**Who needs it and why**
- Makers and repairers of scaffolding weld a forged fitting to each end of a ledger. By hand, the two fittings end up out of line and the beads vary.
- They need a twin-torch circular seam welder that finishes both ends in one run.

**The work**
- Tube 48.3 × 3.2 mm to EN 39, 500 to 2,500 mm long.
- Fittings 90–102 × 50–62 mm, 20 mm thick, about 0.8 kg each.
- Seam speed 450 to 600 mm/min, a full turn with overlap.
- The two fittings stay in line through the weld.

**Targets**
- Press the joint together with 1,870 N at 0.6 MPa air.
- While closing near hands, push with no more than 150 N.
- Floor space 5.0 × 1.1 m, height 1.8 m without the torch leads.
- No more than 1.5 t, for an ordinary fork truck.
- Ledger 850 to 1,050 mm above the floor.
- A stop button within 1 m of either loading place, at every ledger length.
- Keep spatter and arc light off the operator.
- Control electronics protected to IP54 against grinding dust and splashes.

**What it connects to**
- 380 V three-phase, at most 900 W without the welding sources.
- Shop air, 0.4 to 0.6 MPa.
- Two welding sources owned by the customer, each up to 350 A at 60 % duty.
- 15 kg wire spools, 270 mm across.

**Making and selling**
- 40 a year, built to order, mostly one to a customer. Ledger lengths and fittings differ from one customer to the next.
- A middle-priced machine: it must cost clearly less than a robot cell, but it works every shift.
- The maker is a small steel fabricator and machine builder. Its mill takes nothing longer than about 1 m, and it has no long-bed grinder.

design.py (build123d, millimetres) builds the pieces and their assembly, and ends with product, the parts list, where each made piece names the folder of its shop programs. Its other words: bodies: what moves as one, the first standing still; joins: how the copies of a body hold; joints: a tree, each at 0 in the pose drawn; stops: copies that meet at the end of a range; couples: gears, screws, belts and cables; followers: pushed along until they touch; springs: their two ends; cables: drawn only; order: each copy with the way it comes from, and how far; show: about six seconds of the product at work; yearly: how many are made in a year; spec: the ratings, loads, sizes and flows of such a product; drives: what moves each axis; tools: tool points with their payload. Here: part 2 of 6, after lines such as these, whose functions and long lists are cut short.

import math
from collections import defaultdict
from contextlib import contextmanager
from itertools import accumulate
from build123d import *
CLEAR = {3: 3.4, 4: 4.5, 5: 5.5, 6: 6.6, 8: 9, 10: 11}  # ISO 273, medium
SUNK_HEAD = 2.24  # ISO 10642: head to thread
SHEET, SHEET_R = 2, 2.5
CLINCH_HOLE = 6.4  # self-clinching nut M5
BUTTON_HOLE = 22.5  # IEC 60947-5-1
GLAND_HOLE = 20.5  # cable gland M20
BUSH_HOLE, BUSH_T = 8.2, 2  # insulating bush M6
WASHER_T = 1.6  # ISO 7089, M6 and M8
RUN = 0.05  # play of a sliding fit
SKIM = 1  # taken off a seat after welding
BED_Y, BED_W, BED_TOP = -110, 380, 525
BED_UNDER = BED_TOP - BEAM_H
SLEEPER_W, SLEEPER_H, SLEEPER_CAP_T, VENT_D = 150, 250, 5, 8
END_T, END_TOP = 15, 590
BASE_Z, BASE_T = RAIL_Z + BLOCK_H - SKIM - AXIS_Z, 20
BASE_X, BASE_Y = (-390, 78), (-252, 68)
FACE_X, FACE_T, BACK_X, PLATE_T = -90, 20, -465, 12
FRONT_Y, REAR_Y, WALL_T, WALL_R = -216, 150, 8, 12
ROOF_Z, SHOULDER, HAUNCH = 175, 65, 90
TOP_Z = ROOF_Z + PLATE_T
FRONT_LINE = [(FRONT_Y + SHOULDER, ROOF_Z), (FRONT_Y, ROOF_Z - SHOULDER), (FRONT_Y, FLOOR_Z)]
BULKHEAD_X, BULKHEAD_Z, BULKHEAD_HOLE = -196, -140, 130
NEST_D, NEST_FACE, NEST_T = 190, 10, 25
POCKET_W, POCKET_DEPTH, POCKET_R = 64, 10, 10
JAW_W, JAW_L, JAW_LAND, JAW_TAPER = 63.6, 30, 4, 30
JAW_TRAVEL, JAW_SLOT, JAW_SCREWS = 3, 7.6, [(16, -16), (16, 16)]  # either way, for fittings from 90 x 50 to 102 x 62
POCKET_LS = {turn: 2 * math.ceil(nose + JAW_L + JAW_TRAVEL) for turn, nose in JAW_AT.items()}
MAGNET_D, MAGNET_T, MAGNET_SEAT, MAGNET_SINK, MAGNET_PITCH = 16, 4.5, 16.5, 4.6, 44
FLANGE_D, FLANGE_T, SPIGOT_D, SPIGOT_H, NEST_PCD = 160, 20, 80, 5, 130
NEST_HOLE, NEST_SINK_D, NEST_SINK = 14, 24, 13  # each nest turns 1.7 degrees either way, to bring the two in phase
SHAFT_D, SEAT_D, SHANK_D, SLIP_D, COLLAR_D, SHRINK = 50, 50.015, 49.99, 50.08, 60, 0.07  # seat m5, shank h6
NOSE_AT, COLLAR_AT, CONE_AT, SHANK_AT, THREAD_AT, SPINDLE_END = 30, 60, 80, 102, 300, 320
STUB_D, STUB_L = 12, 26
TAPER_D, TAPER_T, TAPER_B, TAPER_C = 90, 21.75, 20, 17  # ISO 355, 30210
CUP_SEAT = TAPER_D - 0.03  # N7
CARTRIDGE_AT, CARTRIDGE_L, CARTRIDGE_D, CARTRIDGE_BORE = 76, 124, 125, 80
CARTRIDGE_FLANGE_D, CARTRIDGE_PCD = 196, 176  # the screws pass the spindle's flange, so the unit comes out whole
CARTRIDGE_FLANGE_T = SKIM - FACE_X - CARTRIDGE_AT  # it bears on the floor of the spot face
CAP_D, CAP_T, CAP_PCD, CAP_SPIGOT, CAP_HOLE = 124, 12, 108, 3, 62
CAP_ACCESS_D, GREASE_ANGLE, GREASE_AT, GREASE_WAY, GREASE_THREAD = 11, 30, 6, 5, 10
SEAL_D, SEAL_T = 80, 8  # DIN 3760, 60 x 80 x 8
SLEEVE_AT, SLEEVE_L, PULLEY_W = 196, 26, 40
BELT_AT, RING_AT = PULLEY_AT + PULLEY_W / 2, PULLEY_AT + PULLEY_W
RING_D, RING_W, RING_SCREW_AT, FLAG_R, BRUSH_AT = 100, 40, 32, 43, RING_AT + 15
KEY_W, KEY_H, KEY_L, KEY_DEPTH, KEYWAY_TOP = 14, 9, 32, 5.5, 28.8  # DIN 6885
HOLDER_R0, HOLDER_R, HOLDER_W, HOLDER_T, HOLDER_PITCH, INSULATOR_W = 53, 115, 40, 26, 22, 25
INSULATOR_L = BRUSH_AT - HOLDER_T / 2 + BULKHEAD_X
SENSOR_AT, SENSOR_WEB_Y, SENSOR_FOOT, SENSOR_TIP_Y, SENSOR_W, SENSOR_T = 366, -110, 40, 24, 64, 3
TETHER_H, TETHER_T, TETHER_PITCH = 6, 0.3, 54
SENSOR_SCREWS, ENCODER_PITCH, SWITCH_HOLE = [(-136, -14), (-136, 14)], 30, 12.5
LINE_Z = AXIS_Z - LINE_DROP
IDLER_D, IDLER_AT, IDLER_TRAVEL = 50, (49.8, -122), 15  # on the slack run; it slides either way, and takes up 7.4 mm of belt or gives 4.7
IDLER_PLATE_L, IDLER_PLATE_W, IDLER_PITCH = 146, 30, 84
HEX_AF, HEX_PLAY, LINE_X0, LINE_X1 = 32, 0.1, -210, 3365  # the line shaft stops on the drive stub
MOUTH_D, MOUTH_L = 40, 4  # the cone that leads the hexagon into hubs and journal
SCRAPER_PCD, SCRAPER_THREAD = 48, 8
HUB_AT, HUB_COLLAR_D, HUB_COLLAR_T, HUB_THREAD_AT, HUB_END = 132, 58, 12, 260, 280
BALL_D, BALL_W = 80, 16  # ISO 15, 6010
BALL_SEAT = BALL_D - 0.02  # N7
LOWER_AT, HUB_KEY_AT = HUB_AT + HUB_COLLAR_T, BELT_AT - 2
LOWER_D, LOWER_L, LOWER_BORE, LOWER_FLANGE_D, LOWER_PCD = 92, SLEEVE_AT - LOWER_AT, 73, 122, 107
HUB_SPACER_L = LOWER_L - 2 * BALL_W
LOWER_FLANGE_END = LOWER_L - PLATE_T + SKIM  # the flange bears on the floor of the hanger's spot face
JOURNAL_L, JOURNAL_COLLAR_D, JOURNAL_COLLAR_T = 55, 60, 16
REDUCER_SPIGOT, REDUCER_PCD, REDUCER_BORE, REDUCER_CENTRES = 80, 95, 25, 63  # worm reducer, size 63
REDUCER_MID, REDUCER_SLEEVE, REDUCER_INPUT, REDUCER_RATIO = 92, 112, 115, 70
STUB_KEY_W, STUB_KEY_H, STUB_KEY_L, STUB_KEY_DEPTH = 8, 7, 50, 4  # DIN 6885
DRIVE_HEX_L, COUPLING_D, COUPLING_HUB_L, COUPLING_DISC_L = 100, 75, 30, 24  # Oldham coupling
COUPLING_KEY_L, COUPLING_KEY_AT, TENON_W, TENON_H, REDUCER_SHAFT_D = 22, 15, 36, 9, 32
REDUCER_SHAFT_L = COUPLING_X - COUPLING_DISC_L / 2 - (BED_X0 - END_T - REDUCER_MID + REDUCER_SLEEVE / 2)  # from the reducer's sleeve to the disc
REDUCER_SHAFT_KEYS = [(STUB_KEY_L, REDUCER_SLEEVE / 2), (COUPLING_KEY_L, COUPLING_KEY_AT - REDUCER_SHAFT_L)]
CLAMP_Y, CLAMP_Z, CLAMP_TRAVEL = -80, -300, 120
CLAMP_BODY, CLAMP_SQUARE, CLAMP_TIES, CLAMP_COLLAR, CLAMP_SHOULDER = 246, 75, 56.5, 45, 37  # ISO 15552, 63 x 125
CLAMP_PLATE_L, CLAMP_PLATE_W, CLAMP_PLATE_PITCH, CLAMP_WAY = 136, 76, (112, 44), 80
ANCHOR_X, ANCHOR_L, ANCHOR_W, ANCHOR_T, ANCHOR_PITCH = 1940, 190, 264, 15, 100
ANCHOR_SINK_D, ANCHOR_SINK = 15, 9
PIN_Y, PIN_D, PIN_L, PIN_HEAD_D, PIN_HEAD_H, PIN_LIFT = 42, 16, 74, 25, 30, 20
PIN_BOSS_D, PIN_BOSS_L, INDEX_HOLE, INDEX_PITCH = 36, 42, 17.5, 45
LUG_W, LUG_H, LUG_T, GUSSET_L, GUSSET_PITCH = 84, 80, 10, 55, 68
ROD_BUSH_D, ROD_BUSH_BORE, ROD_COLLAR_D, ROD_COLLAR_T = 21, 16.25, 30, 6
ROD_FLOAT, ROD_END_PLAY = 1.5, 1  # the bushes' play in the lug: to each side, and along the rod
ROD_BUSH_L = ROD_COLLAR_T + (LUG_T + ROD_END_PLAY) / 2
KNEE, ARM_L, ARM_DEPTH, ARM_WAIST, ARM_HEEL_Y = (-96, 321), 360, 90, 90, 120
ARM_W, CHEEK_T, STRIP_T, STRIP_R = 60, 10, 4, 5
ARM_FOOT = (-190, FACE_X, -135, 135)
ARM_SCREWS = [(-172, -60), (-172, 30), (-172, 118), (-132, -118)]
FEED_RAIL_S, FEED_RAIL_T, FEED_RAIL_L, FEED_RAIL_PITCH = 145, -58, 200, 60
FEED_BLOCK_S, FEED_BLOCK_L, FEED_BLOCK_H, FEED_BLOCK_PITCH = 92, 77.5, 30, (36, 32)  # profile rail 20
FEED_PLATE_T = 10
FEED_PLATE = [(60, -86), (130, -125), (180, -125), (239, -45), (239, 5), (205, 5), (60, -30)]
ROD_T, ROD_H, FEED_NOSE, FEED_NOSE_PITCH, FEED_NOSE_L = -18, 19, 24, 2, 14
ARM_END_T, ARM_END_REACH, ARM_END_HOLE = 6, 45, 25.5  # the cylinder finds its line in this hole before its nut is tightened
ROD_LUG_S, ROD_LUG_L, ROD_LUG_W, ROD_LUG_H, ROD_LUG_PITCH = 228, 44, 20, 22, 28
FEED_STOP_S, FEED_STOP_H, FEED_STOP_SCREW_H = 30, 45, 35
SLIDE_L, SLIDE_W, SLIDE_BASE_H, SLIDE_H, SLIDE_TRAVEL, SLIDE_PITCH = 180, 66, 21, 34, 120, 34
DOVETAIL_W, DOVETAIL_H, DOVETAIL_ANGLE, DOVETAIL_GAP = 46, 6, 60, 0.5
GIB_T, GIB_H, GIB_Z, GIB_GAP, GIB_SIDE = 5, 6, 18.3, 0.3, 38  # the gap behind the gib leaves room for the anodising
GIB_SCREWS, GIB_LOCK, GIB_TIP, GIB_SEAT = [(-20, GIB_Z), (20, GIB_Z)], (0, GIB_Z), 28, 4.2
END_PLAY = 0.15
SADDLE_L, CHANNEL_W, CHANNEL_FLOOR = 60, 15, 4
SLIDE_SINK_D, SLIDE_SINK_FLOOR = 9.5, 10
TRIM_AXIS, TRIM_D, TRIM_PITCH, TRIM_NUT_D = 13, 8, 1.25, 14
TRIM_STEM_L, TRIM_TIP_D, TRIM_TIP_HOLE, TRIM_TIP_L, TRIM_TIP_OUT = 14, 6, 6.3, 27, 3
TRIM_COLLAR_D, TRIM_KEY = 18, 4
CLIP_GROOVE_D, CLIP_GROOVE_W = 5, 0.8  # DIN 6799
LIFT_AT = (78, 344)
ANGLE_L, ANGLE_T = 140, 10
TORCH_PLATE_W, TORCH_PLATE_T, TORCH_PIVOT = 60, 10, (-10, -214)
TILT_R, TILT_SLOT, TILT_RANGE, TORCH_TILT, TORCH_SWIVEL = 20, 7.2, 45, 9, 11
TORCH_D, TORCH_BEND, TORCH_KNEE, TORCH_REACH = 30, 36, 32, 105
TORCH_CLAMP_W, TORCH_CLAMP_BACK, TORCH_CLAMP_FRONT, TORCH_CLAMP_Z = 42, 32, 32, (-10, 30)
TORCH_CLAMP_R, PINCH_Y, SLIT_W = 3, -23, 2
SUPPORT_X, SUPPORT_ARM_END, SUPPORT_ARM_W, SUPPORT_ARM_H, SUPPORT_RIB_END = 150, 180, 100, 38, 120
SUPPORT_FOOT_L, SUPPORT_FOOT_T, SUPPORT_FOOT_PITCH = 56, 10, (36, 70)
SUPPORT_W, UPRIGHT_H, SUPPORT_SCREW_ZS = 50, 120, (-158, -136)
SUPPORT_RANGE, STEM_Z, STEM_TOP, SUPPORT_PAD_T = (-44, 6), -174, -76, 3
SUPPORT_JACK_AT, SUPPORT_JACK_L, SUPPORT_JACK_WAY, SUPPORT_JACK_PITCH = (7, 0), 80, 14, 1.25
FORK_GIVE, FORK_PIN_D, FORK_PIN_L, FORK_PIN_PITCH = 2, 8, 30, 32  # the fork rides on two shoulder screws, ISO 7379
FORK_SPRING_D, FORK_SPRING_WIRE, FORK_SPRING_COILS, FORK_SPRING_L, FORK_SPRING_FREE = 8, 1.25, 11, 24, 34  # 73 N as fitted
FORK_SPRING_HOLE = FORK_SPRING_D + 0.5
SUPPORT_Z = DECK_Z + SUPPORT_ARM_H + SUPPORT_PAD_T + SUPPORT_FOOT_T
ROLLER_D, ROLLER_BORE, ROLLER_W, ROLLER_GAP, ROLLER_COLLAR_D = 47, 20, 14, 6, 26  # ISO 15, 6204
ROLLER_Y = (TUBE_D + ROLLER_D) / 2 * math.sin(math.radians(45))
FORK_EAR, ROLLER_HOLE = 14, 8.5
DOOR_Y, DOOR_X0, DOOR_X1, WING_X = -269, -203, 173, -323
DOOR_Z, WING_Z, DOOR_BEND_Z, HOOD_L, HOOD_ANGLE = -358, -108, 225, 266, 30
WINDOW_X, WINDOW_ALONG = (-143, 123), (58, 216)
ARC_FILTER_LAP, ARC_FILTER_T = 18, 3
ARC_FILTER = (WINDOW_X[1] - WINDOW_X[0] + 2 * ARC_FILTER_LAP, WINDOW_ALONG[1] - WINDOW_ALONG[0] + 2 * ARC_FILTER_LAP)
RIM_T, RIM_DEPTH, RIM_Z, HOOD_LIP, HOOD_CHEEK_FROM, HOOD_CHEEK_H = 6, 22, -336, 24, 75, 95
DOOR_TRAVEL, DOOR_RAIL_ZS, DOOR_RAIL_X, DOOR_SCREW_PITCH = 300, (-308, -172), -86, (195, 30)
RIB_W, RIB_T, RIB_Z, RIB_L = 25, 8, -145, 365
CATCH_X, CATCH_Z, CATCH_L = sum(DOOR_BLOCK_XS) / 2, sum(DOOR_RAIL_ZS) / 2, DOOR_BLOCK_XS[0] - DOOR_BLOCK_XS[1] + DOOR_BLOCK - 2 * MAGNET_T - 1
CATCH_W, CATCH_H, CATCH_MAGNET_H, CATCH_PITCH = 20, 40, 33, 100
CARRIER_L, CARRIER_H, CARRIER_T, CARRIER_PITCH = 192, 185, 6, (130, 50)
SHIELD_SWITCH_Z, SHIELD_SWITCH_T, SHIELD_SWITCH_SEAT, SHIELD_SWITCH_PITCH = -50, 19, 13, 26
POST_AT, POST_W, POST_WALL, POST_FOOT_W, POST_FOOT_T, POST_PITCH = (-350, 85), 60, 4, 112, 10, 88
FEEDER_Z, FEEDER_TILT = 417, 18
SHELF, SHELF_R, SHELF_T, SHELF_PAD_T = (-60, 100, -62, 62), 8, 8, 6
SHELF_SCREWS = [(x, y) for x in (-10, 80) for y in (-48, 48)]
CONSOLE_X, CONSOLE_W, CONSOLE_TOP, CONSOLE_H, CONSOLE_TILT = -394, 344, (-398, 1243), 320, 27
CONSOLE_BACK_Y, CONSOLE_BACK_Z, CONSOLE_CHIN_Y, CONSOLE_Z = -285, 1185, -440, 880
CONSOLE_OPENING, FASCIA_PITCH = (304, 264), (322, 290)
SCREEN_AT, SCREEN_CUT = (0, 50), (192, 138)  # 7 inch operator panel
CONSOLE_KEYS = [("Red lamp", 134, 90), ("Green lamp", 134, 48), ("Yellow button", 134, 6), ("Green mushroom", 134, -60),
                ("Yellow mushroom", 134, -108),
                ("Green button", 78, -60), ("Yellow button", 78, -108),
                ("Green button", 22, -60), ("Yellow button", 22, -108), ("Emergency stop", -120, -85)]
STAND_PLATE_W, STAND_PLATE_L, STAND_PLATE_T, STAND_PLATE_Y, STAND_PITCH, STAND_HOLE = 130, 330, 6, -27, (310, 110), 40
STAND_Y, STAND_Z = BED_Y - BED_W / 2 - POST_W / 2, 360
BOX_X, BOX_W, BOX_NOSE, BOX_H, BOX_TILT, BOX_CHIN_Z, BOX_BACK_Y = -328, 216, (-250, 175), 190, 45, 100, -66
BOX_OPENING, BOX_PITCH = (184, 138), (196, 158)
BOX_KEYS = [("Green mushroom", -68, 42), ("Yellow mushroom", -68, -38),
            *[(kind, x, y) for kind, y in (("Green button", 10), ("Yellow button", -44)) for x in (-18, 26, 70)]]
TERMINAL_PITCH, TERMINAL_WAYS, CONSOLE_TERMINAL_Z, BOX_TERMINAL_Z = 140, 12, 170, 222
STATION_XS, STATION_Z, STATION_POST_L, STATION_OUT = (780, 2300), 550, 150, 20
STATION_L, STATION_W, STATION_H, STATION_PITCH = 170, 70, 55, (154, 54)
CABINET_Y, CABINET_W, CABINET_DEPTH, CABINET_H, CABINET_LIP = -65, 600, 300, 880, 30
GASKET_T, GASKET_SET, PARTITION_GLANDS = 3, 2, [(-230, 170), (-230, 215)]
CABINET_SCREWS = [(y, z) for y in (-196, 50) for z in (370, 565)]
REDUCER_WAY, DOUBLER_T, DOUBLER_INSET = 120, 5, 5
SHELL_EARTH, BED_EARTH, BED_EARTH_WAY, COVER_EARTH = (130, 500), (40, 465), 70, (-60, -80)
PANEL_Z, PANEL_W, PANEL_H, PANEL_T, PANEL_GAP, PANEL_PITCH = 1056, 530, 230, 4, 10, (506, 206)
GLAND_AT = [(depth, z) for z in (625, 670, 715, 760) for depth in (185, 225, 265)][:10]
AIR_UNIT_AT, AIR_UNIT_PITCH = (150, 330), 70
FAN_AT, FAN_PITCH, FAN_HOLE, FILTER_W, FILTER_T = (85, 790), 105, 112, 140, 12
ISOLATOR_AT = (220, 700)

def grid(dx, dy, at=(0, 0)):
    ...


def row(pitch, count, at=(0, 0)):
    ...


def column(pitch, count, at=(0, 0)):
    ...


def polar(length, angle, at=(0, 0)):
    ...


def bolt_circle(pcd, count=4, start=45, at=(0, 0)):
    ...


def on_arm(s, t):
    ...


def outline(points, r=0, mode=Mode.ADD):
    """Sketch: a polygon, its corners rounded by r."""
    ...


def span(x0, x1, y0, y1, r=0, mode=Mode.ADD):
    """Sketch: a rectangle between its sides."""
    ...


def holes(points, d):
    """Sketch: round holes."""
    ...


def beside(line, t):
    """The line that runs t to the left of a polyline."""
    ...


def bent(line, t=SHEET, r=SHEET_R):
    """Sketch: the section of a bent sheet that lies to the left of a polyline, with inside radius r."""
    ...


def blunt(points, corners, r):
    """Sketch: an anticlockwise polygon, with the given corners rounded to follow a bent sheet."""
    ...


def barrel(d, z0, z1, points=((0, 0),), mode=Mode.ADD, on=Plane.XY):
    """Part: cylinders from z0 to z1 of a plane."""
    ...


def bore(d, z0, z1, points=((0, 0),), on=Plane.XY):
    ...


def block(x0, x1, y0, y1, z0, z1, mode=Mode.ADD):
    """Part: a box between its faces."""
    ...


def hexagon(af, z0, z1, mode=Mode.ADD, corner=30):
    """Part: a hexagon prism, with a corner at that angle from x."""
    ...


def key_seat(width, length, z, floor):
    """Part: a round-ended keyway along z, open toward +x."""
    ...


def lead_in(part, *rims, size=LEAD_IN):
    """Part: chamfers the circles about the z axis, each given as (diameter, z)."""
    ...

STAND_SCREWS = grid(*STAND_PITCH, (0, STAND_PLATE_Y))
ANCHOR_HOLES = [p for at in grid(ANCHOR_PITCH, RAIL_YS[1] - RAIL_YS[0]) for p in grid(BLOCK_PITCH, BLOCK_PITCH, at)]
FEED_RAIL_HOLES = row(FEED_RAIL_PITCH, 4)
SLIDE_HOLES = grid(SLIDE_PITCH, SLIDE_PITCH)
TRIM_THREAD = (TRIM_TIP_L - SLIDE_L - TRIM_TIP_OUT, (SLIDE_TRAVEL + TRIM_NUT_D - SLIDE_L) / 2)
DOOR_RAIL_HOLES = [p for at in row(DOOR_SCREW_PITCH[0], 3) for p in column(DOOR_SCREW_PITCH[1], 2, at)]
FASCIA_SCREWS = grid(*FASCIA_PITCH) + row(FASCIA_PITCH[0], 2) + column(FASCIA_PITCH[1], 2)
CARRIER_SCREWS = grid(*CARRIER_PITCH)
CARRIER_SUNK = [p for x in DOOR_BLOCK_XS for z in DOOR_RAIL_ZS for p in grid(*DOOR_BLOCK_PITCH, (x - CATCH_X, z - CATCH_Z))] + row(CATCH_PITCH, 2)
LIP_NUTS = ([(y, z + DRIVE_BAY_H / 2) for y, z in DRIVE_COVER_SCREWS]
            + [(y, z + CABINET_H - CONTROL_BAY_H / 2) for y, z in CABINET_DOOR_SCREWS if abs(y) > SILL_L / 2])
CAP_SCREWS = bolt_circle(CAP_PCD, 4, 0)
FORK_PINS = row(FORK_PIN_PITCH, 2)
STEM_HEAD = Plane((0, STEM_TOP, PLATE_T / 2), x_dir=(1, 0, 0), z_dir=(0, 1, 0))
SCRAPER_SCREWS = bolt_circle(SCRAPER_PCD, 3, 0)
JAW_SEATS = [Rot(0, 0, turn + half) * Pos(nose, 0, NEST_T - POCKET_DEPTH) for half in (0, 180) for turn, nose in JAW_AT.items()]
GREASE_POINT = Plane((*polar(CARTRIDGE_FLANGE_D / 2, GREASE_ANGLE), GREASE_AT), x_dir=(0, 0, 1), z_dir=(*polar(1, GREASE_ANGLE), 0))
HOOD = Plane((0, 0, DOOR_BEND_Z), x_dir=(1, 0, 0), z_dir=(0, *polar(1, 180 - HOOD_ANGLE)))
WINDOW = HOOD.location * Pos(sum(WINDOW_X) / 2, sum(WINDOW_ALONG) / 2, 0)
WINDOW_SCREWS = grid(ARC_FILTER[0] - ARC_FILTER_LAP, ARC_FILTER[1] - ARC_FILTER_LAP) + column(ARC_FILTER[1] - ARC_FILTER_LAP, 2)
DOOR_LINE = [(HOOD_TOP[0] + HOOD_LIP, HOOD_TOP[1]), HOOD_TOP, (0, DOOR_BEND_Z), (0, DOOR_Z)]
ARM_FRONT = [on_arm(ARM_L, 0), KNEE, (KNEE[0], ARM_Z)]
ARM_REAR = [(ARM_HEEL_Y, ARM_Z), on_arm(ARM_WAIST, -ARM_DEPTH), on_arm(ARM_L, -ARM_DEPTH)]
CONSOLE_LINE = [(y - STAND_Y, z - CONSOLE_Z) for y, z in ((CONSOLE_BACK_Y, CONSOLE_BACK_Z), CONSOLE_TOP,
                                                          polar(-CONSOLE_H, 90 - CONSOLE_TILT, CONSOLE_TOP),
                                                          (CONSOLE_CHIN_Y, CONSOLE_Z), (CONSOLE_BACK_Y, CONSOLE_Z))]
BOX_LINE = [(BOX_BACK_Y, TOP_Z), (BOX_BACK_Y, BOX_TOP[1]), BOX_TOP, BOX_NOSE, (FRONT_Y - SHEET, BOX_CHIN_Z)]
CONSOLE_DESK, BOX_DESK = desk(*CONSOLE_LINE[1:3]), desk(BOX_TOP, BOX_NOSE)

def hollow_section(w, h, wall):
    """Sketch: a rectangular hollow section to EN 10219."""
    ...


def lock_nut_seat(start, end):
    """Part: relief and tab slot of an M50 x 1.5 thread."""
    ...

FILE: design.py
def make_spindle():
    with BuildPart() as spindle:
        barrel(SHAFT_D + SHRINK, NOSE_AT, COLLAR_AT)
        barrel(COLLAR_D, COLLAR_AT, CONE_AT)
        barrel(SEAT_D, CONE_AT, SHANK_AT)
        barrel(SHANK_D, SHANK_AT, THREAD_AT)  # the front cone passes over it, and the lock nut sets the rear one on it
        barrel(SHAFT_D, THREAD_AT, SPINDLE_END)
        barrel(STUB_D, SPINDLE_END, SPINDLE_END + STUB_L)
        lead_in(spindle, (SHAFT_D + SHRINK, NOSE_AT), (COLLAR_D, COLLAR_AT), (SHAFT_D, SPINDLE_END), (STUB_D, SPINDLE_END + STUB_L), size=1)
        key_seat(KEY_W, KEY_L, BELT_AT, SHAFT_D / 2 - KEY_DEPTH)
        lock_nut_seat(THREAD_AT, SPINDLE_END)
    return spindle.part


def make_spindle_flange():
    length = COLLAR_AT - NOSE_AT
    with BuildPart() as flange:
        barrel(SPIGOT_D - RUN, 0, length)
        barrel(FLANGE_D, SPIGOT_H, SPIGOT_H + FLANGE_T)
        bore(SHAFT_D, 0, length)
        lead_in(flange, (SPIGOT_D - RUN, 0), (FLANGE_D, SPIGOT_H), (FLANGE_D, SPIGOT_H + FLANGE_T), (SHAFT_D, length), size=1)
        bore(10, 0, length, bolt_circle(NEST_PCD))
        bore(CAP_ACCESS_D, 0, length, CAP_SCREWS)  # the front cap's screws pass through
    return flange.part


def make_nest():
    with BuildPart() as nest:
        barrel(NEST_D, 0, NEST_T)
        bore(SPIGOT_D, 0, SPIGOT_H + 1)
        lead_in(nest, (NEST_D, 0), (NEST_D, NEST_T), (SPIGOT_D, 0), size=1)
        with BuildSketch(Plane.XY.offset(NEST_T)):
            for turn, length in POCKET_LS.items():  # two crossed pockets guide the four jaws
                RectangleRounded(length, POCKET_W, POCKET_R, rotation=turn)
        extrude(amount=-POCKET_DEPTH, mode=Mode.SUBTRACT)
        for seat in JAW_SEATS:
            bore(6, -NEST_T, 0, JAW_SCREWS, Plane(seat))
        bore(MAGNET_SEAT, NEST_T - POCKET_DEPTH - MAGNET_SINK, NEST_T, row(MAGNET_PITCH, 2))
        bore(3, 0, NEST_T, row(MAGNET_PITCH, 2))
        bore(MAGNET_D, 0, NEST_T)  # pilot for boring the register
        with Locations(*[(x, y, NEST_T) for x, y in bolt_circle(NEST_PCD)]):
            CounterBoreHole(NEST_HOLE / 2, NEST_SINK_D / 2, NEST_SINK)
    return nest.part


def make_nest_jaw():  # its tapered nose leads the fitting in and lets it go
    rear = [(JAW_L, -JAW_W / 2), (JAW_L, JAW_W / 2)]
    with BuildPart() as jaw:
        with BuildSketch():
            blunt([(0, JAW_W / 2), (0, -JAW_W / 2), *rear], rear, POCKET_R)
            with Locations(*JAW_SCREWS):
                SlotOverall(2 * JAW_TRAVEL + 6, JAW_SLOT, mode=Mode.SUBTRACT)
        extrude(amount=POCKET_DEPTH)
        split(bisect_by=Plane(Pos(0, 0, JAW_LAND) * Rot(0, 90 + JAW_TAPER, 0)), keep=Keep.TOP)
    return jaw.part


def make_spindle_housing():
    seat = CONE_AT + TAPER_T - CARTRIDGE_AT
    with BuildPart() as housing:
        barrel(CARTRIDGE_FLANGE_D, 0, CARTRIDGE_FLANGE_T)
        barrel(CARTRIDGE_D - RUN, 0, CARTRIDGE_L)
        bore(CARTRIDGE_BORE, 0, CARTRIDGE_L)
        bore(CUP_SEAT, 0, seat)
        bore(CUP_SEAT, CARTRIDGE_L - seat, CARTRIDGE_L)
        lead_in(housing, (CUP_SEAT, 0), (CUP_SEAT, CARTRIDGE_L), (CARTRIDGE_D - RUN, CARTRIDGE_L), (CARTRIDGE_FLANGE_D, 0), size=1)
        bore(CLEAR[8], 0, CARTRIDGE_FLANGE_T, bolt_circle(CARTRIDGE_PCD, 6, 0))
        bore(6, 0, 20, CAP_SCREWS)
        bore(6, CARTRIDGE_L - 20, CARTRIDGE_L, CAP_SCREWS)
        bore(GREASE_WAY, -CARTRIDGE_FLANGE_D / 2, 0, on=GREASE_POINT)
        bore(6, -GREASE_THREAD, 0, on=GREASE_POINT)
    return housing.part


def make_bearing_cap():
    with BuildPart() as cap:
        barrel(CAP_D, 0, CAP_T)
        barrel(TAPER_D - 2 * RUN, -CAP_SPIGOT, 0)
        bore(SEAL_D, -CAP_SPIGOT, SEAL_T)
        bore(CAP_HOLE, 0, CAP_T)
        lead_in(cap, (CAP_D, CAP_T), (TAPER_D - 2 * RUN, -CAP_SPIGOT), (SEAL_D, -CAP_SPIGOT), size=1)
        bore(CLEAR[6], 0, CAP_T, CAP_SCREWS)
    return cap.part


def sleeve_on_shaft(d, length):
    with BuildPart() as sleeve:
        barrel(d, 0, length)
        bore(SLIP_D, 0, length)
        lead_in(sleeve, (d, 0), (d, length), (SLIP_D, 0), (SLIP_D, length))
    return sleeve.part


def make_spacer_sleeve():
    return sleeve_on_shaft(COLLAR_D, SLEEVE_L)


def make_hub_spacer():  # keeps the lock nut's force off the balls
    return sleeve_on_shaft(HUB_COLLAR_D, HUB_SPACER_L)


def make_return_ring():  # fitted degreased, with contact paste in its bore and on the faces that the lock nut clamps
    with BuildPart() as ring:
        add(sleeve_on_shaft(RING_D, RING_W))
        bore(8, -RING_D / 2, 0, [(0, RING_SCREW_AT)], Plane.YZ)  # two set screws press it on the spindle, for the welding current
        bore(8, -RING_D / 2, 0, [(0, RING_SCREW_AT)], Plane.XZ)
        bore(5, RING_W - 15, RING_W, [(0, -FLAG_R)])  # for the home flag
    return ring.part


def make_tensioner_plate():
    with BuildPart() as plate:
        with BuildSketch():
            RectangleRounded(IDLER_PLATE_L, IDLER_PLATE_W, 5)
            holes([(0, 0)], 10)
            with Locations(*row(IDLER_PITCH, 2)):
                SlotCenterToCenter(2 * IDLER_TRAVEL, CLEAR[8], mode=Mode.SUBTRACT)
        extrude(amount=PLATE_T)
    return plate.part


def make_brush_insulator():
    with BuildPart() as insulator:
        with BuildSketch():
            Rectangle(INSULATOR_W, HOLDER_W)
            holes(column(HOLDER_PITCH, 2), CLEAR[6])
        extrude(amount=INSULATOR_L)
    return insulator.part


def make_sensor_bracket():
    rise = SENSOR_AT + BULKHEAD_X
    with BuildPart() as bracket:
        with BuildSketch(Plane.YZ):
            bent([(SENSOR_WEB_Y - SENSOR_FOOT, 0), (SENSOR_WEB_Y, 0), (SENSOR_WEB_Y, rise), (SENSOR_TIP_Y, rise)], SENSOR_T, SENSOR_T)
        extrude(amount=SENSOR_W / 2, both=True)
        bore(CLEAR[6], 0, SENSOR_T, [(z, y) for y, z in SENSOR_SCREWS])
        bore(3, rise, rise + SENSOR_T, row(TETHER_PITCH, 2))
        bore(SWITCH_HOLE, rise, rise + SENSOR_T, [(0, -FLAG_R)])
    return bracket.part


# ==== Line shaft
def make_line_shaft():  # drawn hexagon bar in place of a shaft with a full-length keyway
    with BuildPart() as shaft:
        hexagon(HEX_AF, 0, LINE_X1 - LINE_X0, corner=0)
    return shaft.part


def make_drive_stub():  # from the coupling into the head's hub
    with BuildPart() as stub:
        hexagon(HEX_AF, -DRIVE_HEX_L, 0, corner=0)
        barrel(REDUCER_BORE - RUN, 0, COUPLING_HUB_L - 1)
        lead_in(stub, (REDUCER_BORE - RUN, COUPLING_HUB_L - 1), size=1)
        key_seat(STUB_KEY_W, COUPLING_KEY_L, COUPLING_KEY_AT, REDUCER_BORE / 2 - STUB_KEY_DEPTH)
    return stub.part


def make_reducer_shaft():  # the coupling's hub slides back on its long seat to free the disc
    tip, end = 1 - REDUCER_SHAFT_L, REDUCER_SLEEVE - 1
    with BuildPart() as shaft:
        barrel(REDUCER_BORE - RUN, tip, end)
        barrel(REDUCER_SHAFT_D, tip + 2 * COUPLING_HUB_L, 0)
        lead_in(shaft, (REDUCER_BORE - RUN, tip), (REDUCER_BORE - RUN, end), size=1)
        for length, z in REDUCER_SHAFT_KEYS:
            key_seat(STUB_KEY_W, length, z, REDUCER_BORE / 2 - STUB_KEY_DEPTH)
        bore(10, end - 26, end)
    return shaft.part


def hexagon_way(z0, z1):
    """Part: the line shaft's way, with a cone at each mouth."""
    hexagon(HEX_AF + HEX_PLAY, z0, z1, Mode.SUBTRACT)
    with Locations(Pos(0, 0, z0), Pos(0, 0, z1) * Rot(180, 0, 0)):
        Cone(MOUTH_D / 2, MOUTH_D / 2 - MOUTH_L, MOUTH_L, align=(Align.CENTER, Align.CENTER, Align.MIN), mode=Mode.SUBTRACT)


def make_sliding_hub():
    with BuildPart() as hub:
        barrel(HUB_COLLAR_D, HUB_AT, LOWER_AT)
        barrel(SEAT_D, LOWER_AT, HUB_THREAD_AT)
        barrel(SHAFT_D, HUB_THREAD_AT, HUB_END)
        lead_in(hub, (HUB_COLLAR_D, HUB_AT), (SHAFT_D, HUB_END), size=1)
        hexagon_way(HUB_AT, HUB_END)
        bore(3, HUB_AT, HUB_AT + SCRAPER_THREAD, SCRAPER_SCREWS)
        key_seat(KEY_W, KEY_L, HUB_KEY_AT, SHAFT_D / 2 - KEY_DEPTH)
        lock_nut_seat(HUB_THREAD_AT, HUB_END)
    return hub.part


def make_hub_scraper():  # clears spatter off the line shaft ahead of the sliding hub
    with BuildPart() as scraper:
        barrel(HUB_COLLAR_D, 0, SHEET)
        hexagon(HEX_AF + 2 * HEX_PLAY, 0, SHEET, Mode.SUBTRACT)
        bore(CLEAR[3], 0, SHEET, SCRAPER_SCREWS)
    return scraper.part


def make_hub_housing():
    flange = LOWER_L - 2 * PLATE_T
    with BuildPart() as housing:
        barrel(LOWER_D, 0, LOWER_L)
        barrel(LOWER_FLANGE_D, flange, LOWER_FLANGE_END)
        bore(LOWER_BORE, 0, LOWER_L)
        bore(BALL_SEAT, 0, BALL_W)
        bore(BALL_SEAT, LOWER_L - BALL_W, LOWER_L)
        lead_in(housing, (BALL_SEAT, 0), (BALL_SEAT, LOWER_L), (LOWER_D, 0), (LOWER_D, LOWER_L), size=1)
        bore(CLEAR[6], flange, LOWER_FLANGE_END, bolt_circle(LOWER_PCD))
    return housing.part


def make_end_journal():
    end = JOURNAL_L + JOURNAL_COLLAR_T
    with BuildPart() as journal:
        barrel(SEAT_D, 0, JOURNAL_L)
        barrel(JOURNAL_COLLAR_D, JOURNAL_L, end)
        lead_in(journal, (SEAT_D, 0), (JOURNAL_COLLAR_D, end), size=1)
        hexagon_way(0, end)
        bore(8, 0, JOURNAL_COLLAR_D / 2, [(0, end - JOURNAL_COLLAR_T / 2)], Plane.YZ)
    return journal.part


# ==== Clamp and anchor
def make_cylinder_plate():
    with BuildPart() as plate:
        with BuildSketch():
            RectangleRounded(CLAMP_PLATE_L, CLAMP_PLATE_W, 5)
            holes([(0, 0)], CLAMP_COLLAR + 1)
            holes(grid(CLAMP_TIES, CLAMP_TIES) + grid(*CLAMP_PLATE_PITCH), CLEAR[8])
        extrude(amount=PLATE_T)
    return plate.part


def make_blanking_plate():  # shuts the cylinder's way in the headstock
    with BuildPart() as plate:
        with BuildSketch():
            RectangleRounded(CLAMP_PLATE_L, CLAMP_PLATE_W, 5)
            holes(grid(*CLAMP_PLATE_PITCH), CLEAR[8])
        extrude(amount=SHEET)
    return plate.part


def make_anchor_plate():
    with BuildPart() as plate:
        with BuildSketch():
            RectangleRounded(ANCHOR_L, ANCHOR_W, 5)
            span(-PIN_BOSS_D, PIN_BOSS_D, 0, PIN_Y - BED_Y + PIN_HEAD_D, 10)
            holes([(0, PIN_Y - BED_Y)], INDEX_HOLE)
        extrude(amount=ANCHOR_T)
        with Locations(*[(x, y, ANCHOR_T) for x, y in ANCHOR_HOLES]):
            CounterBoreHole(CLEAR[8] / 2, ANCHOR_SINK_D / 2, ANCHOR_SINK)
    return plate.part


def make_anchor_boss():
    with BuildPart() as boss:
        barrel(PIN_BOSS_D, 0, PIN_BOSS_L)
        bore(PIN_D, 0, PIN_BOSS_L)
    return boss.part


def make_anchor_pin():
    shank = PIN_D - 4 * RUN
    with BuildPart() as pin:
        barrel(PIN_HEAD_D, -PIN_HEAD_H, 0)
        barrel(shank, 0, PIN_L)
        lead_in(pin, (shank, PIN_L), (PIN_HEAD_D, -PIN_HEAD_H), size=2)
    return pin.part


def make_anchor_lug():
    with BuildPart() as lug:
        with BuildSketch():
            span(-LUG_W / 2, LUG_W / 2, 0, LUG_H, 2)
            holes([(0, CLAMP_Z - BASE_Z - SKIM - ANCHOR_T)], ROD_BUSH_D + 2 * ROD_FLOAT)
        extrude(amount=LUG_T)
    return lug.part


def make_rod_bush():  # a pair floats in the anchor's lug, greased, so that only the rails guide the tailstock
    with BuildPart() as bush:
        barrel(ROD_COLLAR_D, 0, ROD_COLLAR_T)
        barrel(ROD_BUSH_D, 0, ROD_BUSH_L)
        bore(ROD_BUSH_BORE, 0, ROD_BUSH_L)
        lead_in(bush, (ROD_COLLAR_D, 0), (ROD_BUSH_BORE, 0), (ROD_BUSH_D, ROD_BUSH_L))
    return bush.part


def make_anchor_gusset():
    with BuildPart() as gusset:
        with BuildSketch():
            outline([(0, 0), (GUSSET_L, 0), (GUSSET_L, WALL_T), (WALL_T, LUG_H - WALL_T), (0, LUG_H - WALL_T)])
        extrude(amount=WALL_T)
    return gusset.part


# ==== Torch arms
def make_arm_foot():
    with BuildPart() as foot:
        with BuildSketch():
            span(*ARM_FOOT, 3)
            holes(ARM_SCREWS, CLEAR[10])
            holes([(FACE_X - ARM_W / 2, 0)], 2 * VENT_D)
        extrude(amount=PLATE_T)
    return foot.part


def arm_outline():
    """Sketch: the side of a torch arm."""
    blunt(ARM_FRONT + ARM_REAR, (ARM_FRONT[1], ARM_REAR[1]), STRIP_R + STRIP_T)


def make_arm_rail_cheek():
    with BuildPart() as cheek:
        with BuildSketch():
            arm_outline()
            holes([on_arm(FEED_RAIL_S + s, FEED_RAIL_T) for s, _ in FEED_RAIL_HOLES], 5)
            holes([on_arm(*p) for p in column(ROD_LUG_PITCH, 2, (FEED_STOP_S, FEED_RAIL_T))], 5)
        extrude(amount=CHEEK_T)
    return cheek.part


def make_arm_outer_cheek():
    with BuildPart() as cheek:
        with BuildSketch():
            arm_outline()
        extrude(amount=STRIP_T)
    return cheek.part


def make_arm_front_strip():
    with BuildPart() as strip:
        with BuildSketch():
            bent(ARM_FRONT, STRIP_T, STRIP_R)
        extrude(amount=ARM_W - CHEEK_T - STRIP_T)
    return strip.part


def make_arm_rear_strip():
    heel = Vector(ARM_REAR[0]) + (Vector(ARM_REAR[1]) - Vector(ARM_REAR[0])).normalized() * STRIP_T
    with BuildPart() as strip:
        with BuildSketch():
            bent([(heel.X, heel.Y), *ARM_REAR[1:]], STRIP_T, STRIP_R + STRIP_T)
        extrude(amount=ARM_W - CHEEK_T - STRIP_T)
    return strip.part


def make_arm_end_plate():
    with BuildPart() as plate:
        with BuildSketch():
            outline([(-ARM_DEPTH, -ARM_W), (5, -ARM_W), (5, ARM_END_REACH), (2 * ROD_T - 5, ARM_END_REACH), (-ARM_DEPTH, 0)], 3)
            holes([(ROD_T, ROD_H)], ARM_END_HOLE)
        extrude(amount=ARM_END_T)
    return plate.part


def make_feed_plate():
    with BuildPart() as plate:
        with BuildSketch():
            outline([on_arm(*p) for p in FEED_PLATE], 6)
            holes([on_arm(*p) for p in grid(*FEED_BLOCK_PITCH, (FEED_BLOCK_S, FEED_RAIL_T))], CLEAR[5])
            holes([on_arm(*p) for p in column(ROD_LUG_PITCH, 2, (ROD_LUG_S, ROD_T))] + grid(SLIDE_PITCH, SLIDE_PITCH, LIFT_AT), 5)
        extrude(amount=FEED_PLATE_T)
    return plate.part


def cross_tapped_block(height, thread, thread_height):
    with BuildPart() as lug:
        with BuildSketch():
            Rectangle(ROD_LUG_W, ROD_LUG_L)
            holes(column(ROD_LUG_PITCH, 2), CLEAR[5])
        extrude(amount=height)
        bore(thread, -ROD_LUG_W / 2, ROD_LUG_W / 2, [(0, thread_height)], Plane.YZ)
    return lug.part


def make_rod_lug():
    return cross_tapped_block(ROD_LUG_H, 10, ROD_LUG_H / 2)


def make_feed_stop():
    return cross_tapped_block(FEED_STOP_H, 8, FEED_STOP_SCREW_H)


# ==== Trim slides and torch holder
def flank(out, z0, z1):
    """Two points of the dovetail's flank, moved out sideways."""
    return [(DOVETAIL_W / 2 + out + (z - SLIDE_BASE_H + DOVETAIL_H) / math.tan(math.radians(DOVETAIL_ANGLE)), z) for z in (z0, z1)]


def dovetail(play, z0, z1, gib=0):
    """Sketch: the dovetail between two heights, wider by the play on each flank and by the gib's room on one."""
    outline(flank(play + gib, z0, z1) + [(-y, z) for y, z in flank(play, z1, z0)])


GIB_SECTION = flank(GIB_T, GIB_Z - GIB_H / 2, GIB_Z + GIB_H / 2) + flank(-RUN / 2, GIB_Z + GIB_H / 2, GIB_Z - GIB_H / 2)


def make_slide_base():
    shoulder = SLIDE_BASE_H - DOVETAIL_H
    with BuildPart() as base:
        with BuildSketch(Plane.YZ):
            span(-SLIDE_W / 2, SLIDE_W / 2, 0, shoulder)
            dovetail(-RUN, shoulder, SLIDE_BASE_H)
        extrude(amount=SLIDE_L / 2, both=True)
        with BuildSketch(Plane.XY.offset(CHANNEL_FLOOR)):
            SlotOverall(SLIDE_TRAVEL + TRIM_NUT_D, CHANNEL_W)
        extrude(amount=SLIDE_BASE_H, mode=Mode.SUBTRACT)
        with Locations(*[(x, y, SLIDE_BASE_H) for x, y in SLIDE_HOLES]):
            CounterBoreHole(CLEAR[5] / 2, SLIDE_SINK_D / 2, SLIDE_BASE_H - SLIDE_SINK_FLOOR)
        bore(TRIM_D, 0, SLIDE_L / 2, [(0, TRIM_AXIS)], Plane.YZ)
        bore(TRIM_TIP_HOLE, -SLIDE_L / 2, 0, [(0, TRIM_AXIS)], Plane.YZ)
    return base.part


def make_slide_saddle():
    under = SLIDE_BASE_H - DOVETAIL_H + RUN
    with BuildPart() as saddle:
        block(-SADDLE_L / 2, SADDLE_L / 2, -SLIDE_W / 2, GIB_SIDE, under, SLIDE_H)
        with BuildSketch(Plane.YZ):
            dovetail(0, under, SLIDE_BASE_H + DOVETAIL_GAP, GIB_T + GIB_GAP)
        extrude(amount=SADDLE_L / 2, both=True, mode=Mode.SUBTRACT)
        bore(TRIM_NUT_D, SLIDE_BASE_H, SLIDE_H)
        lead_in(saddle, (TRIM_NUT_D, SLIDE_H))
        bore(5, SLIDE_BASE_H, SLIDE_H, SLIDE_HOLES)
        bore(4, -GIB_SIDE, 0, [*GIB_SCREWS, GIB_LOCK], Plane.XZ)
    return saddle.part


def make_slide_gib():  # the screws' tips stand in its seats and carry it along
    with BuildPart() as gib:
        with BuildSketch(Plane.YZ):
            outline(GIB_SECTION)
        extrude(amount=SADDLE_L / 2, both=True)
        bore(GIB_SEAT, -GIB_SIDE, -GIB_TIP, [*GIB_SCREWS, GIB_LOCK], Plane.XZ)
    return gib.part


def make_slide_nut():
    d, low, high = TRIM_NUT_D + 0.04, CHANNEL_FLOOR + 1, SLIDE_H - 0.5
    with BuildPart() as nut:
        barrel(d, low, high)
        lead_in(nut, (d, low), (d, high))
        bore(TRIM_D, -d, d, [(0, TRIM_AXIS)], Plane.YZ)
    return nut.part


def make_slide_screw():
    tip, top = -SLIDE_L - TRIM_TIP_OUT, WASHER_T + TRIM_STEM_L
    with BuildPart() as screw:
        barrel(TRIM_D - RUN, TRIM_THREAD[1], top)
        barrel(TRIM_D, *TRIM_THREAD)
        barrel(TRIM_TIP_D - RUN, tip, 0)
        lead_in(screw, (TRIM_D - RUN, top), (TRIM_TIP_D - RUN, tip), (TRIM_D, TRIM_THREAD[0]))
        hexagon(TRIM_KEY, top - 5, top, Mode.SUBTRACT)
        with BuildSketch(Plane.XY.offset(-SLIDE_L - END_PLAY)):
            Circle(TRIM_D / 2)
            Circle(CLIP_GROOVE_D / 2, mode=Mode.SUBTRACT)
        extrude(amount=-CLIP_GROOVE_W, mode=Mode.SUBTRACT)
    return screw.part


def make_trim_collar():  # in place of a knob on the screws that face the other head; a key turns them
    with BuildPart() as collar:
        barrel(TRIM_COLLAR_D, 0, TRIM_STEM_L)
        bore(TRIM_D, 0, TRIM_STEM_L)
        bore(4, 0, TRIM_COLLAR_D, [(0, 6)], Plane.YZ)
    return collar.part


def make_slide_angle():
    with BuildPart() as angle:
        with BuildSketch():
            span(0, ANGLE_L, 0, ANGLE_T)
            span(0, ANGLE_T, 0, SLIDE_W)
        extrude(amount=SLIDE_W / 2, both=True)
        bore(CLEAR[5], 0, ANGLE_T, grid(SLIDE_PITCH, SLIDE_PITCH, (SLIDE_W - SADDLE_L / 2, 0)), Plane.YZ)
        bore(5, -ANGLE_T, 0, grid(SLIDE_PITCH, SLIDE_PITCH, (2 * ANGLE_T + SLIDE_L / 2, 0)), Plane.XZ)
    return angle.part

def make_torch_plate():
    half, (x, y) = TORCH_PLATE_W / 2, TORCH_PIVOT
    with BuildPart() as plate:
        with BuildSketch():
            outline([(half, SLIDE_W / 2), (-half, SLIDE_W / 2), (-half, y / 2), (x - half, y), (x + half, y), (half, y / 2)])
            with Locations(TORCH_PIVOT):
                Circle(half)
            holes(SLIDE_HOLES, CLEAR[5])
            holes([TORCH_PIVOT], 8.2)
            SlotArc(Edge.make_three_point_arc(*[polar(TILT_R, 90 - TORCH_TILT + k * (TILT_RANGE - 1.5), TORCH_PIVOT) for k in (-1, 0, 1)]), TILT_SLOT,
                    mode=Mode.SUBTRACT)
        extrude(amount=TORCH_PLATE_T)
    return plate.part


def make_torch_clamp():
    z0, z1 = TORCH_CLAMP_Z
    with BuildPart() as clamp:
        with BuildSketch(Plane.XY.offset(z0)):
            span(-TORCH_CLAMP_W / 2, TORCH_CLAMP_W / 2, -TORCH_CLAMP_FRONT, TORCH_CLAMP_BACK, TORCH_CLAMP_R)
            holes([(0, 0)], TORCH_D)
            span(-SLIT_W / 2, SLIT_W / 2, -TORCH_CLAMP_FRONT, 0, mode=Mode.SUBTRACT)
        extrude(amount=z1 - z0)
        bore(8, -TORCH_CLAMP_BACK, 0, on=Plane.XZ)
        bore(6, -TORCH_CLAMP_BACK, 0, [(0, TILT_R)], Plane.XZ)
        bore(CLEAR[6], 0, TORCH_CLAMP_W / 2, [(PINCH_Y, (z0 + z1) / 2)], Plane.YZ)
        bore(6, -TORCH_CLAMP_W / 2, 0, [(PINCH_Y, (z0 + z1) / 2)], Plane.YZ)
    return clamp.part


# ==== Tube supports
def make_support_arm():
    with BuildPart() as arm:
        with BuildSketch():
            span(FACE_X + 1, SUPPORT_ARM_END, -SUPPORT_ARM_W / 2, SUPPORT_ARM_W / 2, 3)
            holes(grid(*SUPPORT_FOOT_PITCH, (SUPPORT_X, 0)), 6)
            holes([(SUPPORT_X + SUPPORT_JACK_AT[0], 0)], SUPPORT_JACK_WAY)
        extrude(amount=SUPPORT_FOOT_T)
    return arm.part


def make_support_rib():
    height = SUPPORT_ARM_H - SUPPORT_FOOT_T
    with BuildPart() as rib:
        with BuildSketch():
            outline([(FACE_X + 1, 0), (BASE_X[1] - PLATE_T, 0), (SUPPORT_RIB_END, height - WALL_T), (SUPPORT_RIB_END, height), (FACE_X + 1, height)])
        extrude(amount=WALL_T)
    return rib.part


def make_support_pad():  # insulates the support, so that no welding current crosses rollers and spindle bearings
    with BuildPart() as pad:
        with BuildSketch():
            RectangleRounded(SUPPORT_FOOT_L, SUPPORT_ARM_W, 3)
            holes(grid(*SUPPORT_FOOT_PITCH), CLEAR[6])
            holes([SUPPORT_JACK_AT], CLEAR[8])
        extrude(amount=SUPPORT_PAD_T)
    return pad.part


def make_support_foot():
    with BuildPart() as foot:
        with BuildSketch():
            RectangleRounded(SUPPORT_FOOT_L, SUPPORT_ARM_W, 3)
            holes(grid(*SUPPORT_FOOT_PITCH), BUSH_HOLE)
            holes([SUPPORT_JACK_AT], 8)
        extrude(amount=SUPPORT_FOOT_T)
    return foot.part


def make_support_upright():
    with BuildPart() as upright:
        with BuildSketch():
            span(-SUPPORT_W / 2, SUPPORT_W / 2, 0, UPRIGHT_H)
            holes([(0, z - SUPPORT_Z) for z in SUPPORT_SCREW_ZS], 8)
        extrude(amount=PLATE_T)
    return upright.part


def make_support_stem():
    low, high = SUPPORT_SCREW_ZS[0] - SUPPORT_RANGE[1], SUPPORT_SCREW_ZS[1] - SUPPORT_RANGE[0]
    with BuildPart() as stem:
        with BuildSketch():
            span(-SUPPORT_W / 2, SUPPORT_W / 2, STEM_Z, STEM_TOP, 2)
            with Locations((0, (low + high) / 2)):
                SlotOverall(high - low + 8, CLEAR[8], rotation=90, mode=Mode.SUBTRACT)
        extrude(amount=PLATE_T)
        bore(6, -16, 0, FORK_PINS, STEM_HEAD)
    return stem.part


def make_support_fork():
    outer, inner, foot, ledge = ROLLER_Y + FORK_EAR, ROLLER_Y - FORK_EAR, STEM_TOP + FORK_GIVE, STEM_TOP + FORK_PIN_L
    half = [(SUPPORT_W / 2, foot), (outer, -outer), (outer, -inner), (SUPPORT_W / 2, -inner), (SUPPORT_W / 2 - 1, ledge)]
    with BuildPart() as fork:
        with BuildSketch():
            blunt(half + [(-y, z) for y, z in half[::-1]], [(side * y, z) for side in (-1, 1) for y, z in half[1:4]], 6)
            holes(row(2 * ROLLER_Y, 2, (0, -ROLLER_Y)), 8)
        extrude(amount=PLATE_T)
        bore(FORK_PIN_D + 2 * RUN, 0, FORK_PIN_L, FORK_PINS, STEM_HEAD)
        bore(FORK_SPRING_HOLE, 0, FORK_SPRING_L, on=STEM_HEAD)
        with Locations(STEM_HEAD.offset(FORK_SPRING_L)):  # the drill's point centres the spring
            Cone(FORK_SPRING_HOLE / 2, 0, 0.3 * FORK_SPRING_HOLE, align=(Align.CENTER, Align.CENTER, Align.MIN), mode=Mode.SUBTRACT)
    return fork.part


def make_fork_spring():
    return plain_ring(FORK_SPRING_D - 2 * FORK_SPRING_WIRE, FORK_SPRING_D, FORK_SPRING_L)


def make_roller_bush():
    end = ROLLER_GAP + ROLLER_W - 0.2
    with BuildPart() as bush:
        barrel(ROLLER_COLLAR_D, 0, ROLLER_GAP)
        barrel(ROLLER_BORE - RUN, 0, end)
        bore(ROLLER_HOLE, 0, end)
        lead_in(bush, (ROLLER_BORE - RUN, end))
    return bush.part


# ==== Sliding arc shields
def shield(hand):
    with BuildPart() as door:
        with BuildSketch(Plane.YZ.offset(WING_X)):
            bent(DOOR_LINE)
        extrude(amount=DOOR_X1 - WING_X)
        block(WING_X, DOOR_X0, 0, HOOD_L, WING_Z, DOOR_BEND_Z + HOOD_L, Mode.SUBTRACT)
        with BuildSketch(HOOD):
            span(*WINDOW_X, *WINDOW_ALONG, 3)
        extrude(amount=-SHEET, mode=Mode.SUBTRACT)
        bore(CLINCH_HOLE, -SHEET, 0, WINDOW_SCREWS, Plane(WINDOW))
        bore(CLEAR[5], -SHEET, 0, [(DOOR_RAIL_X + x, z + dz) for z in DOOR_RAIL_ZS for x, dz in DOOR_RAIL_HOLES], Plane.XZ)
        if hand < 0:
            mirror(about=Plane.YZ, mode=Mode.REPLACE)
    return door.part


def make_head_shield():
    return shield(1)


def make_tail_shield():
    return shield(-1)


def make_shield_rim():
    lip, top, bend, _ = beside(DOOR_LINE, SHEET)
    with BuildPart() as rim:
        with BuildSketch():
            blunt([lip, top, bend, (SHEET, RIM_Z), (SHEET + RIM_DEPTH, RIM_Z), (SHEET + RIM_DEPTH, DOOR_BEND_Z)], (top, bend), SHEET_R)
        extrude(amount=RIM_T)
    return rim.part


def make_shield_rib():
    with BuildPart() as rib:
        with BuildSketch():
            Rectangle(RIB_W, RIB_T)
        extrude(amount=RIB_L)
        bore(4, -RIB_T, RIB_T, column(SHIELD_SWITCH_PITCH, 2, (0, SHIELD_SWITCH_Z - RIB_Z)), Plane.XZ)
    return rib.part


def make_shield_carrier():  # takes the four blocks and the catch on the bench, and is screwed to the frame from outside
    with BuildPart() as carrier:
        with BuildSketch():
            RectangleRounded(CARRIER_L, CARRIER_H, 5)
            holes(CARRIER_SCREWS, CLEAR[6])
        extrude(amount=CARRIER_T)
        with Locations(*[(x, y, CARRIER_T) for x, y in CARRIER_SUNK]):
            CounterSinkHole(CLEAR[5] / 2, 5 * SUNK_HEAD / 2 + 0.2, counter_sink_angle=90)
    return carrier.part


def make_shield_catch():  # a magnet on each end holds the shield open or shut
    with BuildPart() as catch:
        with BuildSketch():
            Rectangle(CATCH_L, CATCH_W)
        extrude(amount=CATCH_H)
        bore(5, 0, 14, row(CATCH_PITCH, 2))
        for end in (-1, 1):
            bore(3, end * CATCH_L / 2, end * (CATCH_L / 2 - 8), [(0, CATCH_MAGNET_H)], Plane.YZ)
    return catch.part


def make_hood_cheek():
    lip, top, bend, _ = beside(DOOR_LINE, SHEET)
    low = polar(HOOD_CHEEK_FROM, 90 - HOOD_ANGLE, bend)
    with BuildPart() as cheek:
        with BuildSketch():
            blunt([lip, top, low, polar(4 * SHEET, -HOOD_ANGLE, low), (lip[0], lip[1] - HOOD_CHEEK_H)], [top], SHEET_R)
        extrude(amount=SHEET)
    return cheek.part


def make_arc_filter():
    with BuildPart() as pane:
        with BuildSketch():
            RectangleRounded(*ARC_FILTER, 5)
            holes(WINDOW_SCREWS, CLEAR[5])
        extrude(amount=ARC_FILTER_T)
    return pane.part


def make_wing_rim():
    with BuildPart() as rim:
        with BuildSketch():
            bent([(DOOR_X0 - WING_X, 0), (0, 0), (0, RIM_Z - WING_Z)])
        extrude(amount=RIM_DEPTH)
    return rim.part


# ==== Feeder posts
POST_L = FEEDER_Z - TOP_Z - POST_FOOT_T - (SHELF_T + SHELF_PAD_T) / math.cos(math.radians(FEEDER_TILT))


def make_post_foot():
    with BuildPart() as foot:
        with BuildSketch():
            RectangleRounded(POST_FOOT_W, POST_FOOT_W, 8)
            holes(grid(POST_PITCH, POST_PITCH) + [(0, 0)], CLEAR[8])
        extrude(amount=POST_FOOT_T)
    return foot.part


def make_feeder_post():
    with BuildPart() as post:
        with BuildSketch():
            hollow_section(POST_W, POST_W, POST_WALL)
        extrude(amount=POST_L + POST_W)
        split(bisect_by=Plane(Pos(0, 0, POST_L) * Rot(0, -FEEDER_TILT, 0)), keep=Keep.BOTTOM)
    return post.part


def make_feeder_shelf():
    with BuildPart() as shelf:
        with BuildSketch():
            span(*SHELF, SHELF_R)
            holes(SHELF_SCREWS, 6)
        extrude(amount=SHELF_T)
    return shelf.part


def make_feeder_pad():  # insulates the feeder
    with BuildPart() as pad:
        with BuildSketch():
            span(*SHELF, SHELF_R)
            holes(SHELF_SCREWS, CLEAR[6])
        extrude(amount=SHELF_PAD_T)
    return pad.part


# ==== Console and button box
def make_console_stand():
    with BuildPart() as stand:
        with BuildSketch():
            hollow_section(POST_W, POST_W, POST_WALL)
        extrude(amount=CONSOLE_Z - STAND_PLATE_T - STAND_Z)
    return stand.part


def make_stand_plate():
    with BuildPart() as plate:
        with BuildSketch():
            with Locations((0, STAND_PLATE_Y)):
                RectangleRounded(STAND_PLATE_L, STAND_PLATE_W, 8)
            holes(STAND_SCREWS, CLEAR[5])
            holes([(0, 0)], STAND_HOLE)
        extrude(amount=STAND_PLATE_T)
    return plate.part


def make_console_shell():
    with BuildPart() as shell:
        with BuildSketch():
            bent(CONSOLE_LINE)
        extrude(amount=CONSOLE_W / 2 - SHEET, both=True)
        with BuildSketch(CONSOLE_DESK):
            RectangleRounded(*CONSOLE_OPENING, 5)
        extrude(amount=-SHEET, mode=Mode.SUBTRACT)
        with BuildSketch(Plane.ZX):
            Circle(GLAND_HOLE / 2)
        extrude(amount=SHEET, mode=Mode.SUBTRACT)
        bore(CLINCH_HOLE, -SHEET, 0, FASCIA_SCREWS, CONSOLE_DESK)
        bore(CLINCH_HOLE, 0, SHEET, STAND_SCREWS, Plane.ZX)
    return shell.part


def make_console_cheek():
    with BuildPart() as cheek:
        with BuildSketch():
            blunt(CONSOLE_LINE, CONSOLE_LINE[1:-1], SHEET_R + SHEET)
        extrude(amount=SHEET)
    return cheek.part


def make_console_back():
    with BuildPart() as back:
        with BuildSketch():
            span(-CONSOLE_W / 2, CONSOLE_W / 2, 0, CONSOLE_BACK_Z - CONSOLE_Z, 2)
            holes(row(TERMINAL_PITCH, 2, (0, CONSOLE_TERMINAL_Z)), CLEAR[4])
        extrude(amount=SHEET)
    return back.part


def make_console_fascia():
    with BuildPart() as fascia:
        with BuildSketch():
            RectangleRounded(CONSOLE_W, CONSOLE_H, 3)
            with Locations(SCREEN_AT):
                RectangleRounded(*SCREEN_CUT, 1, mode=Mode.SUBTRACT)
            holes([key[1:] for key in CONSOLE_KEYS], BUTTON_HOLE)
            holes(FASCIA_SCREWS, CLEAR[5])
        extrude(amount=SHEET)
    return fascia.part


def make_console_gasket():
    with BuildPart() as gasket:
        with BuildSketch():
            Rectangle(CONSOLE_W - 10, CONSOLE_H - 10)
            Rectangle(*CONSOLE_OPENING, mode=Mode.SUBTRACT)
            holes(FASCIA_SCREWS, CLEAR[5])
        extrude(amount=GASKET_T)
    return gasket.part


def make_button_box_shell():
    with BuildPart() as shell:
        with BuildSketch():
            bent(BOX_LINE)
        extrude(amount=BOX_W / 2 - SHEET, both=True)
        with BuildSketch(BOX_DESK):
            RectangleRounded(*BOX_OPENING, 5)
        extrude(amount=-SHEET, mode=Mode.SUBTRACT)
        bore(CLINCH_HOLE, -SHEET, 0, grid(*BOX_PITCH), BOX_DESK)
        bore(CLEAR[4], BOX_BACK_Y - SHEET, BOX_BACK_Y, column(TERMINAL_PITCH, 2, (BOX_TERMINAL_Z, 0)), Plane.YZ)
    return shell.part


def make_button_box_cheek():
    with BuildPart() as cheek:
        with BuildSketch():
            blunt(BOX_LINE + [(FRONT_Y, BOX_CHIN_Z), *FRONT_LINE[1::-1], (FRONT_Y + SHOULDER, TOP_Z)], BOX_LINE[1:-1], SHEET_R + SHEET)
        extrude(amount=SHEET)
    return cheek.part


def make_button_box_fascia():
    with BuildPart() as fascia:
        with BuildSketch():
            RectangleRounded(BOX_W, BOX_H - 2 * SHEET_R, 3)
            holes([key[1:] for key in BOX_KEYS], BUTTON_HOLE)
            holes(grid(*BOX_PITCH), CLEAR[5])
        extrude(amount=SHEET)
    return fascia.part


def make_station_post():
    with BuildPart() as post:
        with BuildSketch():
            hollow_section(POST_W, POST_W, POST_WALL)
        extrude(amount=STATION_POST_L)
    return post.part


def make_station_plate():
    with BuildPart() as plate:
        with BuildSketch():
            RectangleRounded(STATION_L + 10, POST_W + 2 * STATION_OUT + 10, 8)
            holes(grid(*STATION_PITCH), 4)
        extrude(amount=STAND_PLATE_T)
    return plate.part


# ==== Cabinet
def make_cabinet_shell():
    half = CABINET_W / 2
    side = [(-CABINET_DEPTH, CABINET_LIP - half), (-CABINET_DEPTH, -half), (0, -half)]
    back = Plane((0, -CABINET_Y, -BED_UNDER), x_dir=(0, 1, 0), z_dir=(1, 0, 0))
    rear = Plane((0, half, 0), x_dir=(-1, 0, 0), z_dir=(0, 1, 0))
    with BuildPart() as shell:
        with BuildSketch():
            bent(side + [(x, -y) for x, y in side[::-1]])
        extrude(amount=CABINET_H)
        bore(REDUCER_WAY, -SHEET, 0, [(BED_Y, LINE_Z)], back)
        bore(BED_EARTH_WAY, -SHEET, 0, [BED_EARTH], back)
        bore(CLEAR[8], -SHEET, 0, CABINET_SCREWS, back)
        bore(CLINCH_HOLE, -SHEET, 0, grid(*PANEL_PITCH, (CABINET_Y, PANEL_Z)), back)
        bore(CLINCH_HOLE, -CABINET_DEPTH, SHEET - CABINET_DEPTH, LIP_NUTS, Plane.YZ)
        bore(GLAND_HOLE, -SHEET, 0, GLAND_AT, rear)
        bore(CLINCH_HOLE, -SHEET, 0, row(AIR_UNIT_PITCH, 2, AIR_UNIT_AT), rear)
        bore(CLEAR[4], -CABINET_W, 0, grid(FAN_PITCH, FAN_PITCH, FAN_AT), rear)
        bore(FAN_HOLE, -CABINET_W, 0, [FAN_AT], rear)
        bore(BUTTON_HOLE, -CABINET_W, SHEET - CABINET_W, [ISOLATOR_AT], rear)
    return shell.part


def make_cabinet_doubler():  # carries the shell's side walls to the four screws
    half = CABINET_W / 2 - DOUBLER_INSET
    with BuildPart() as plate:
        with BuildSketch():
            span(CABINET_Y - half, CABINET_Y + half, BED_UNDER + DOUBLER_INSET, END_TOP, 5)
            holes([(BED_Y, LINE_Z)], REDUCER_WAY)
            holes([BED_EARTH], BED_EARTH_WAY)
            holes(CABINET_SCREWS, CLEAR[8])
            holes([SHELL_EARTH], 4)
        extrude(amount=DOUBLER_T)
    return plate.part


def make_cabinet_lid():  # roof and floor
    with BuildPart() as lid:
        with BuildSketch():
            RectangleRounded(CABINET_DEPTH, CABINET_W, SHEET_R + SHEET)
        extrude(amount=SHEET)
    return lid.part


def make_cabinet_partition():
    with BuildPart() as partition:
        with BuildSketch():
            span(SHEET - CABINET_DEPTH, -SHEET, SHEET - CABINET_W / 2, CABINET_W / 2 - SHEET, SHEET_R)
            holes(PARTITION_GLANDS, GLAND_HOLE)
        extrude(amount=SHEET)
    return partition.part
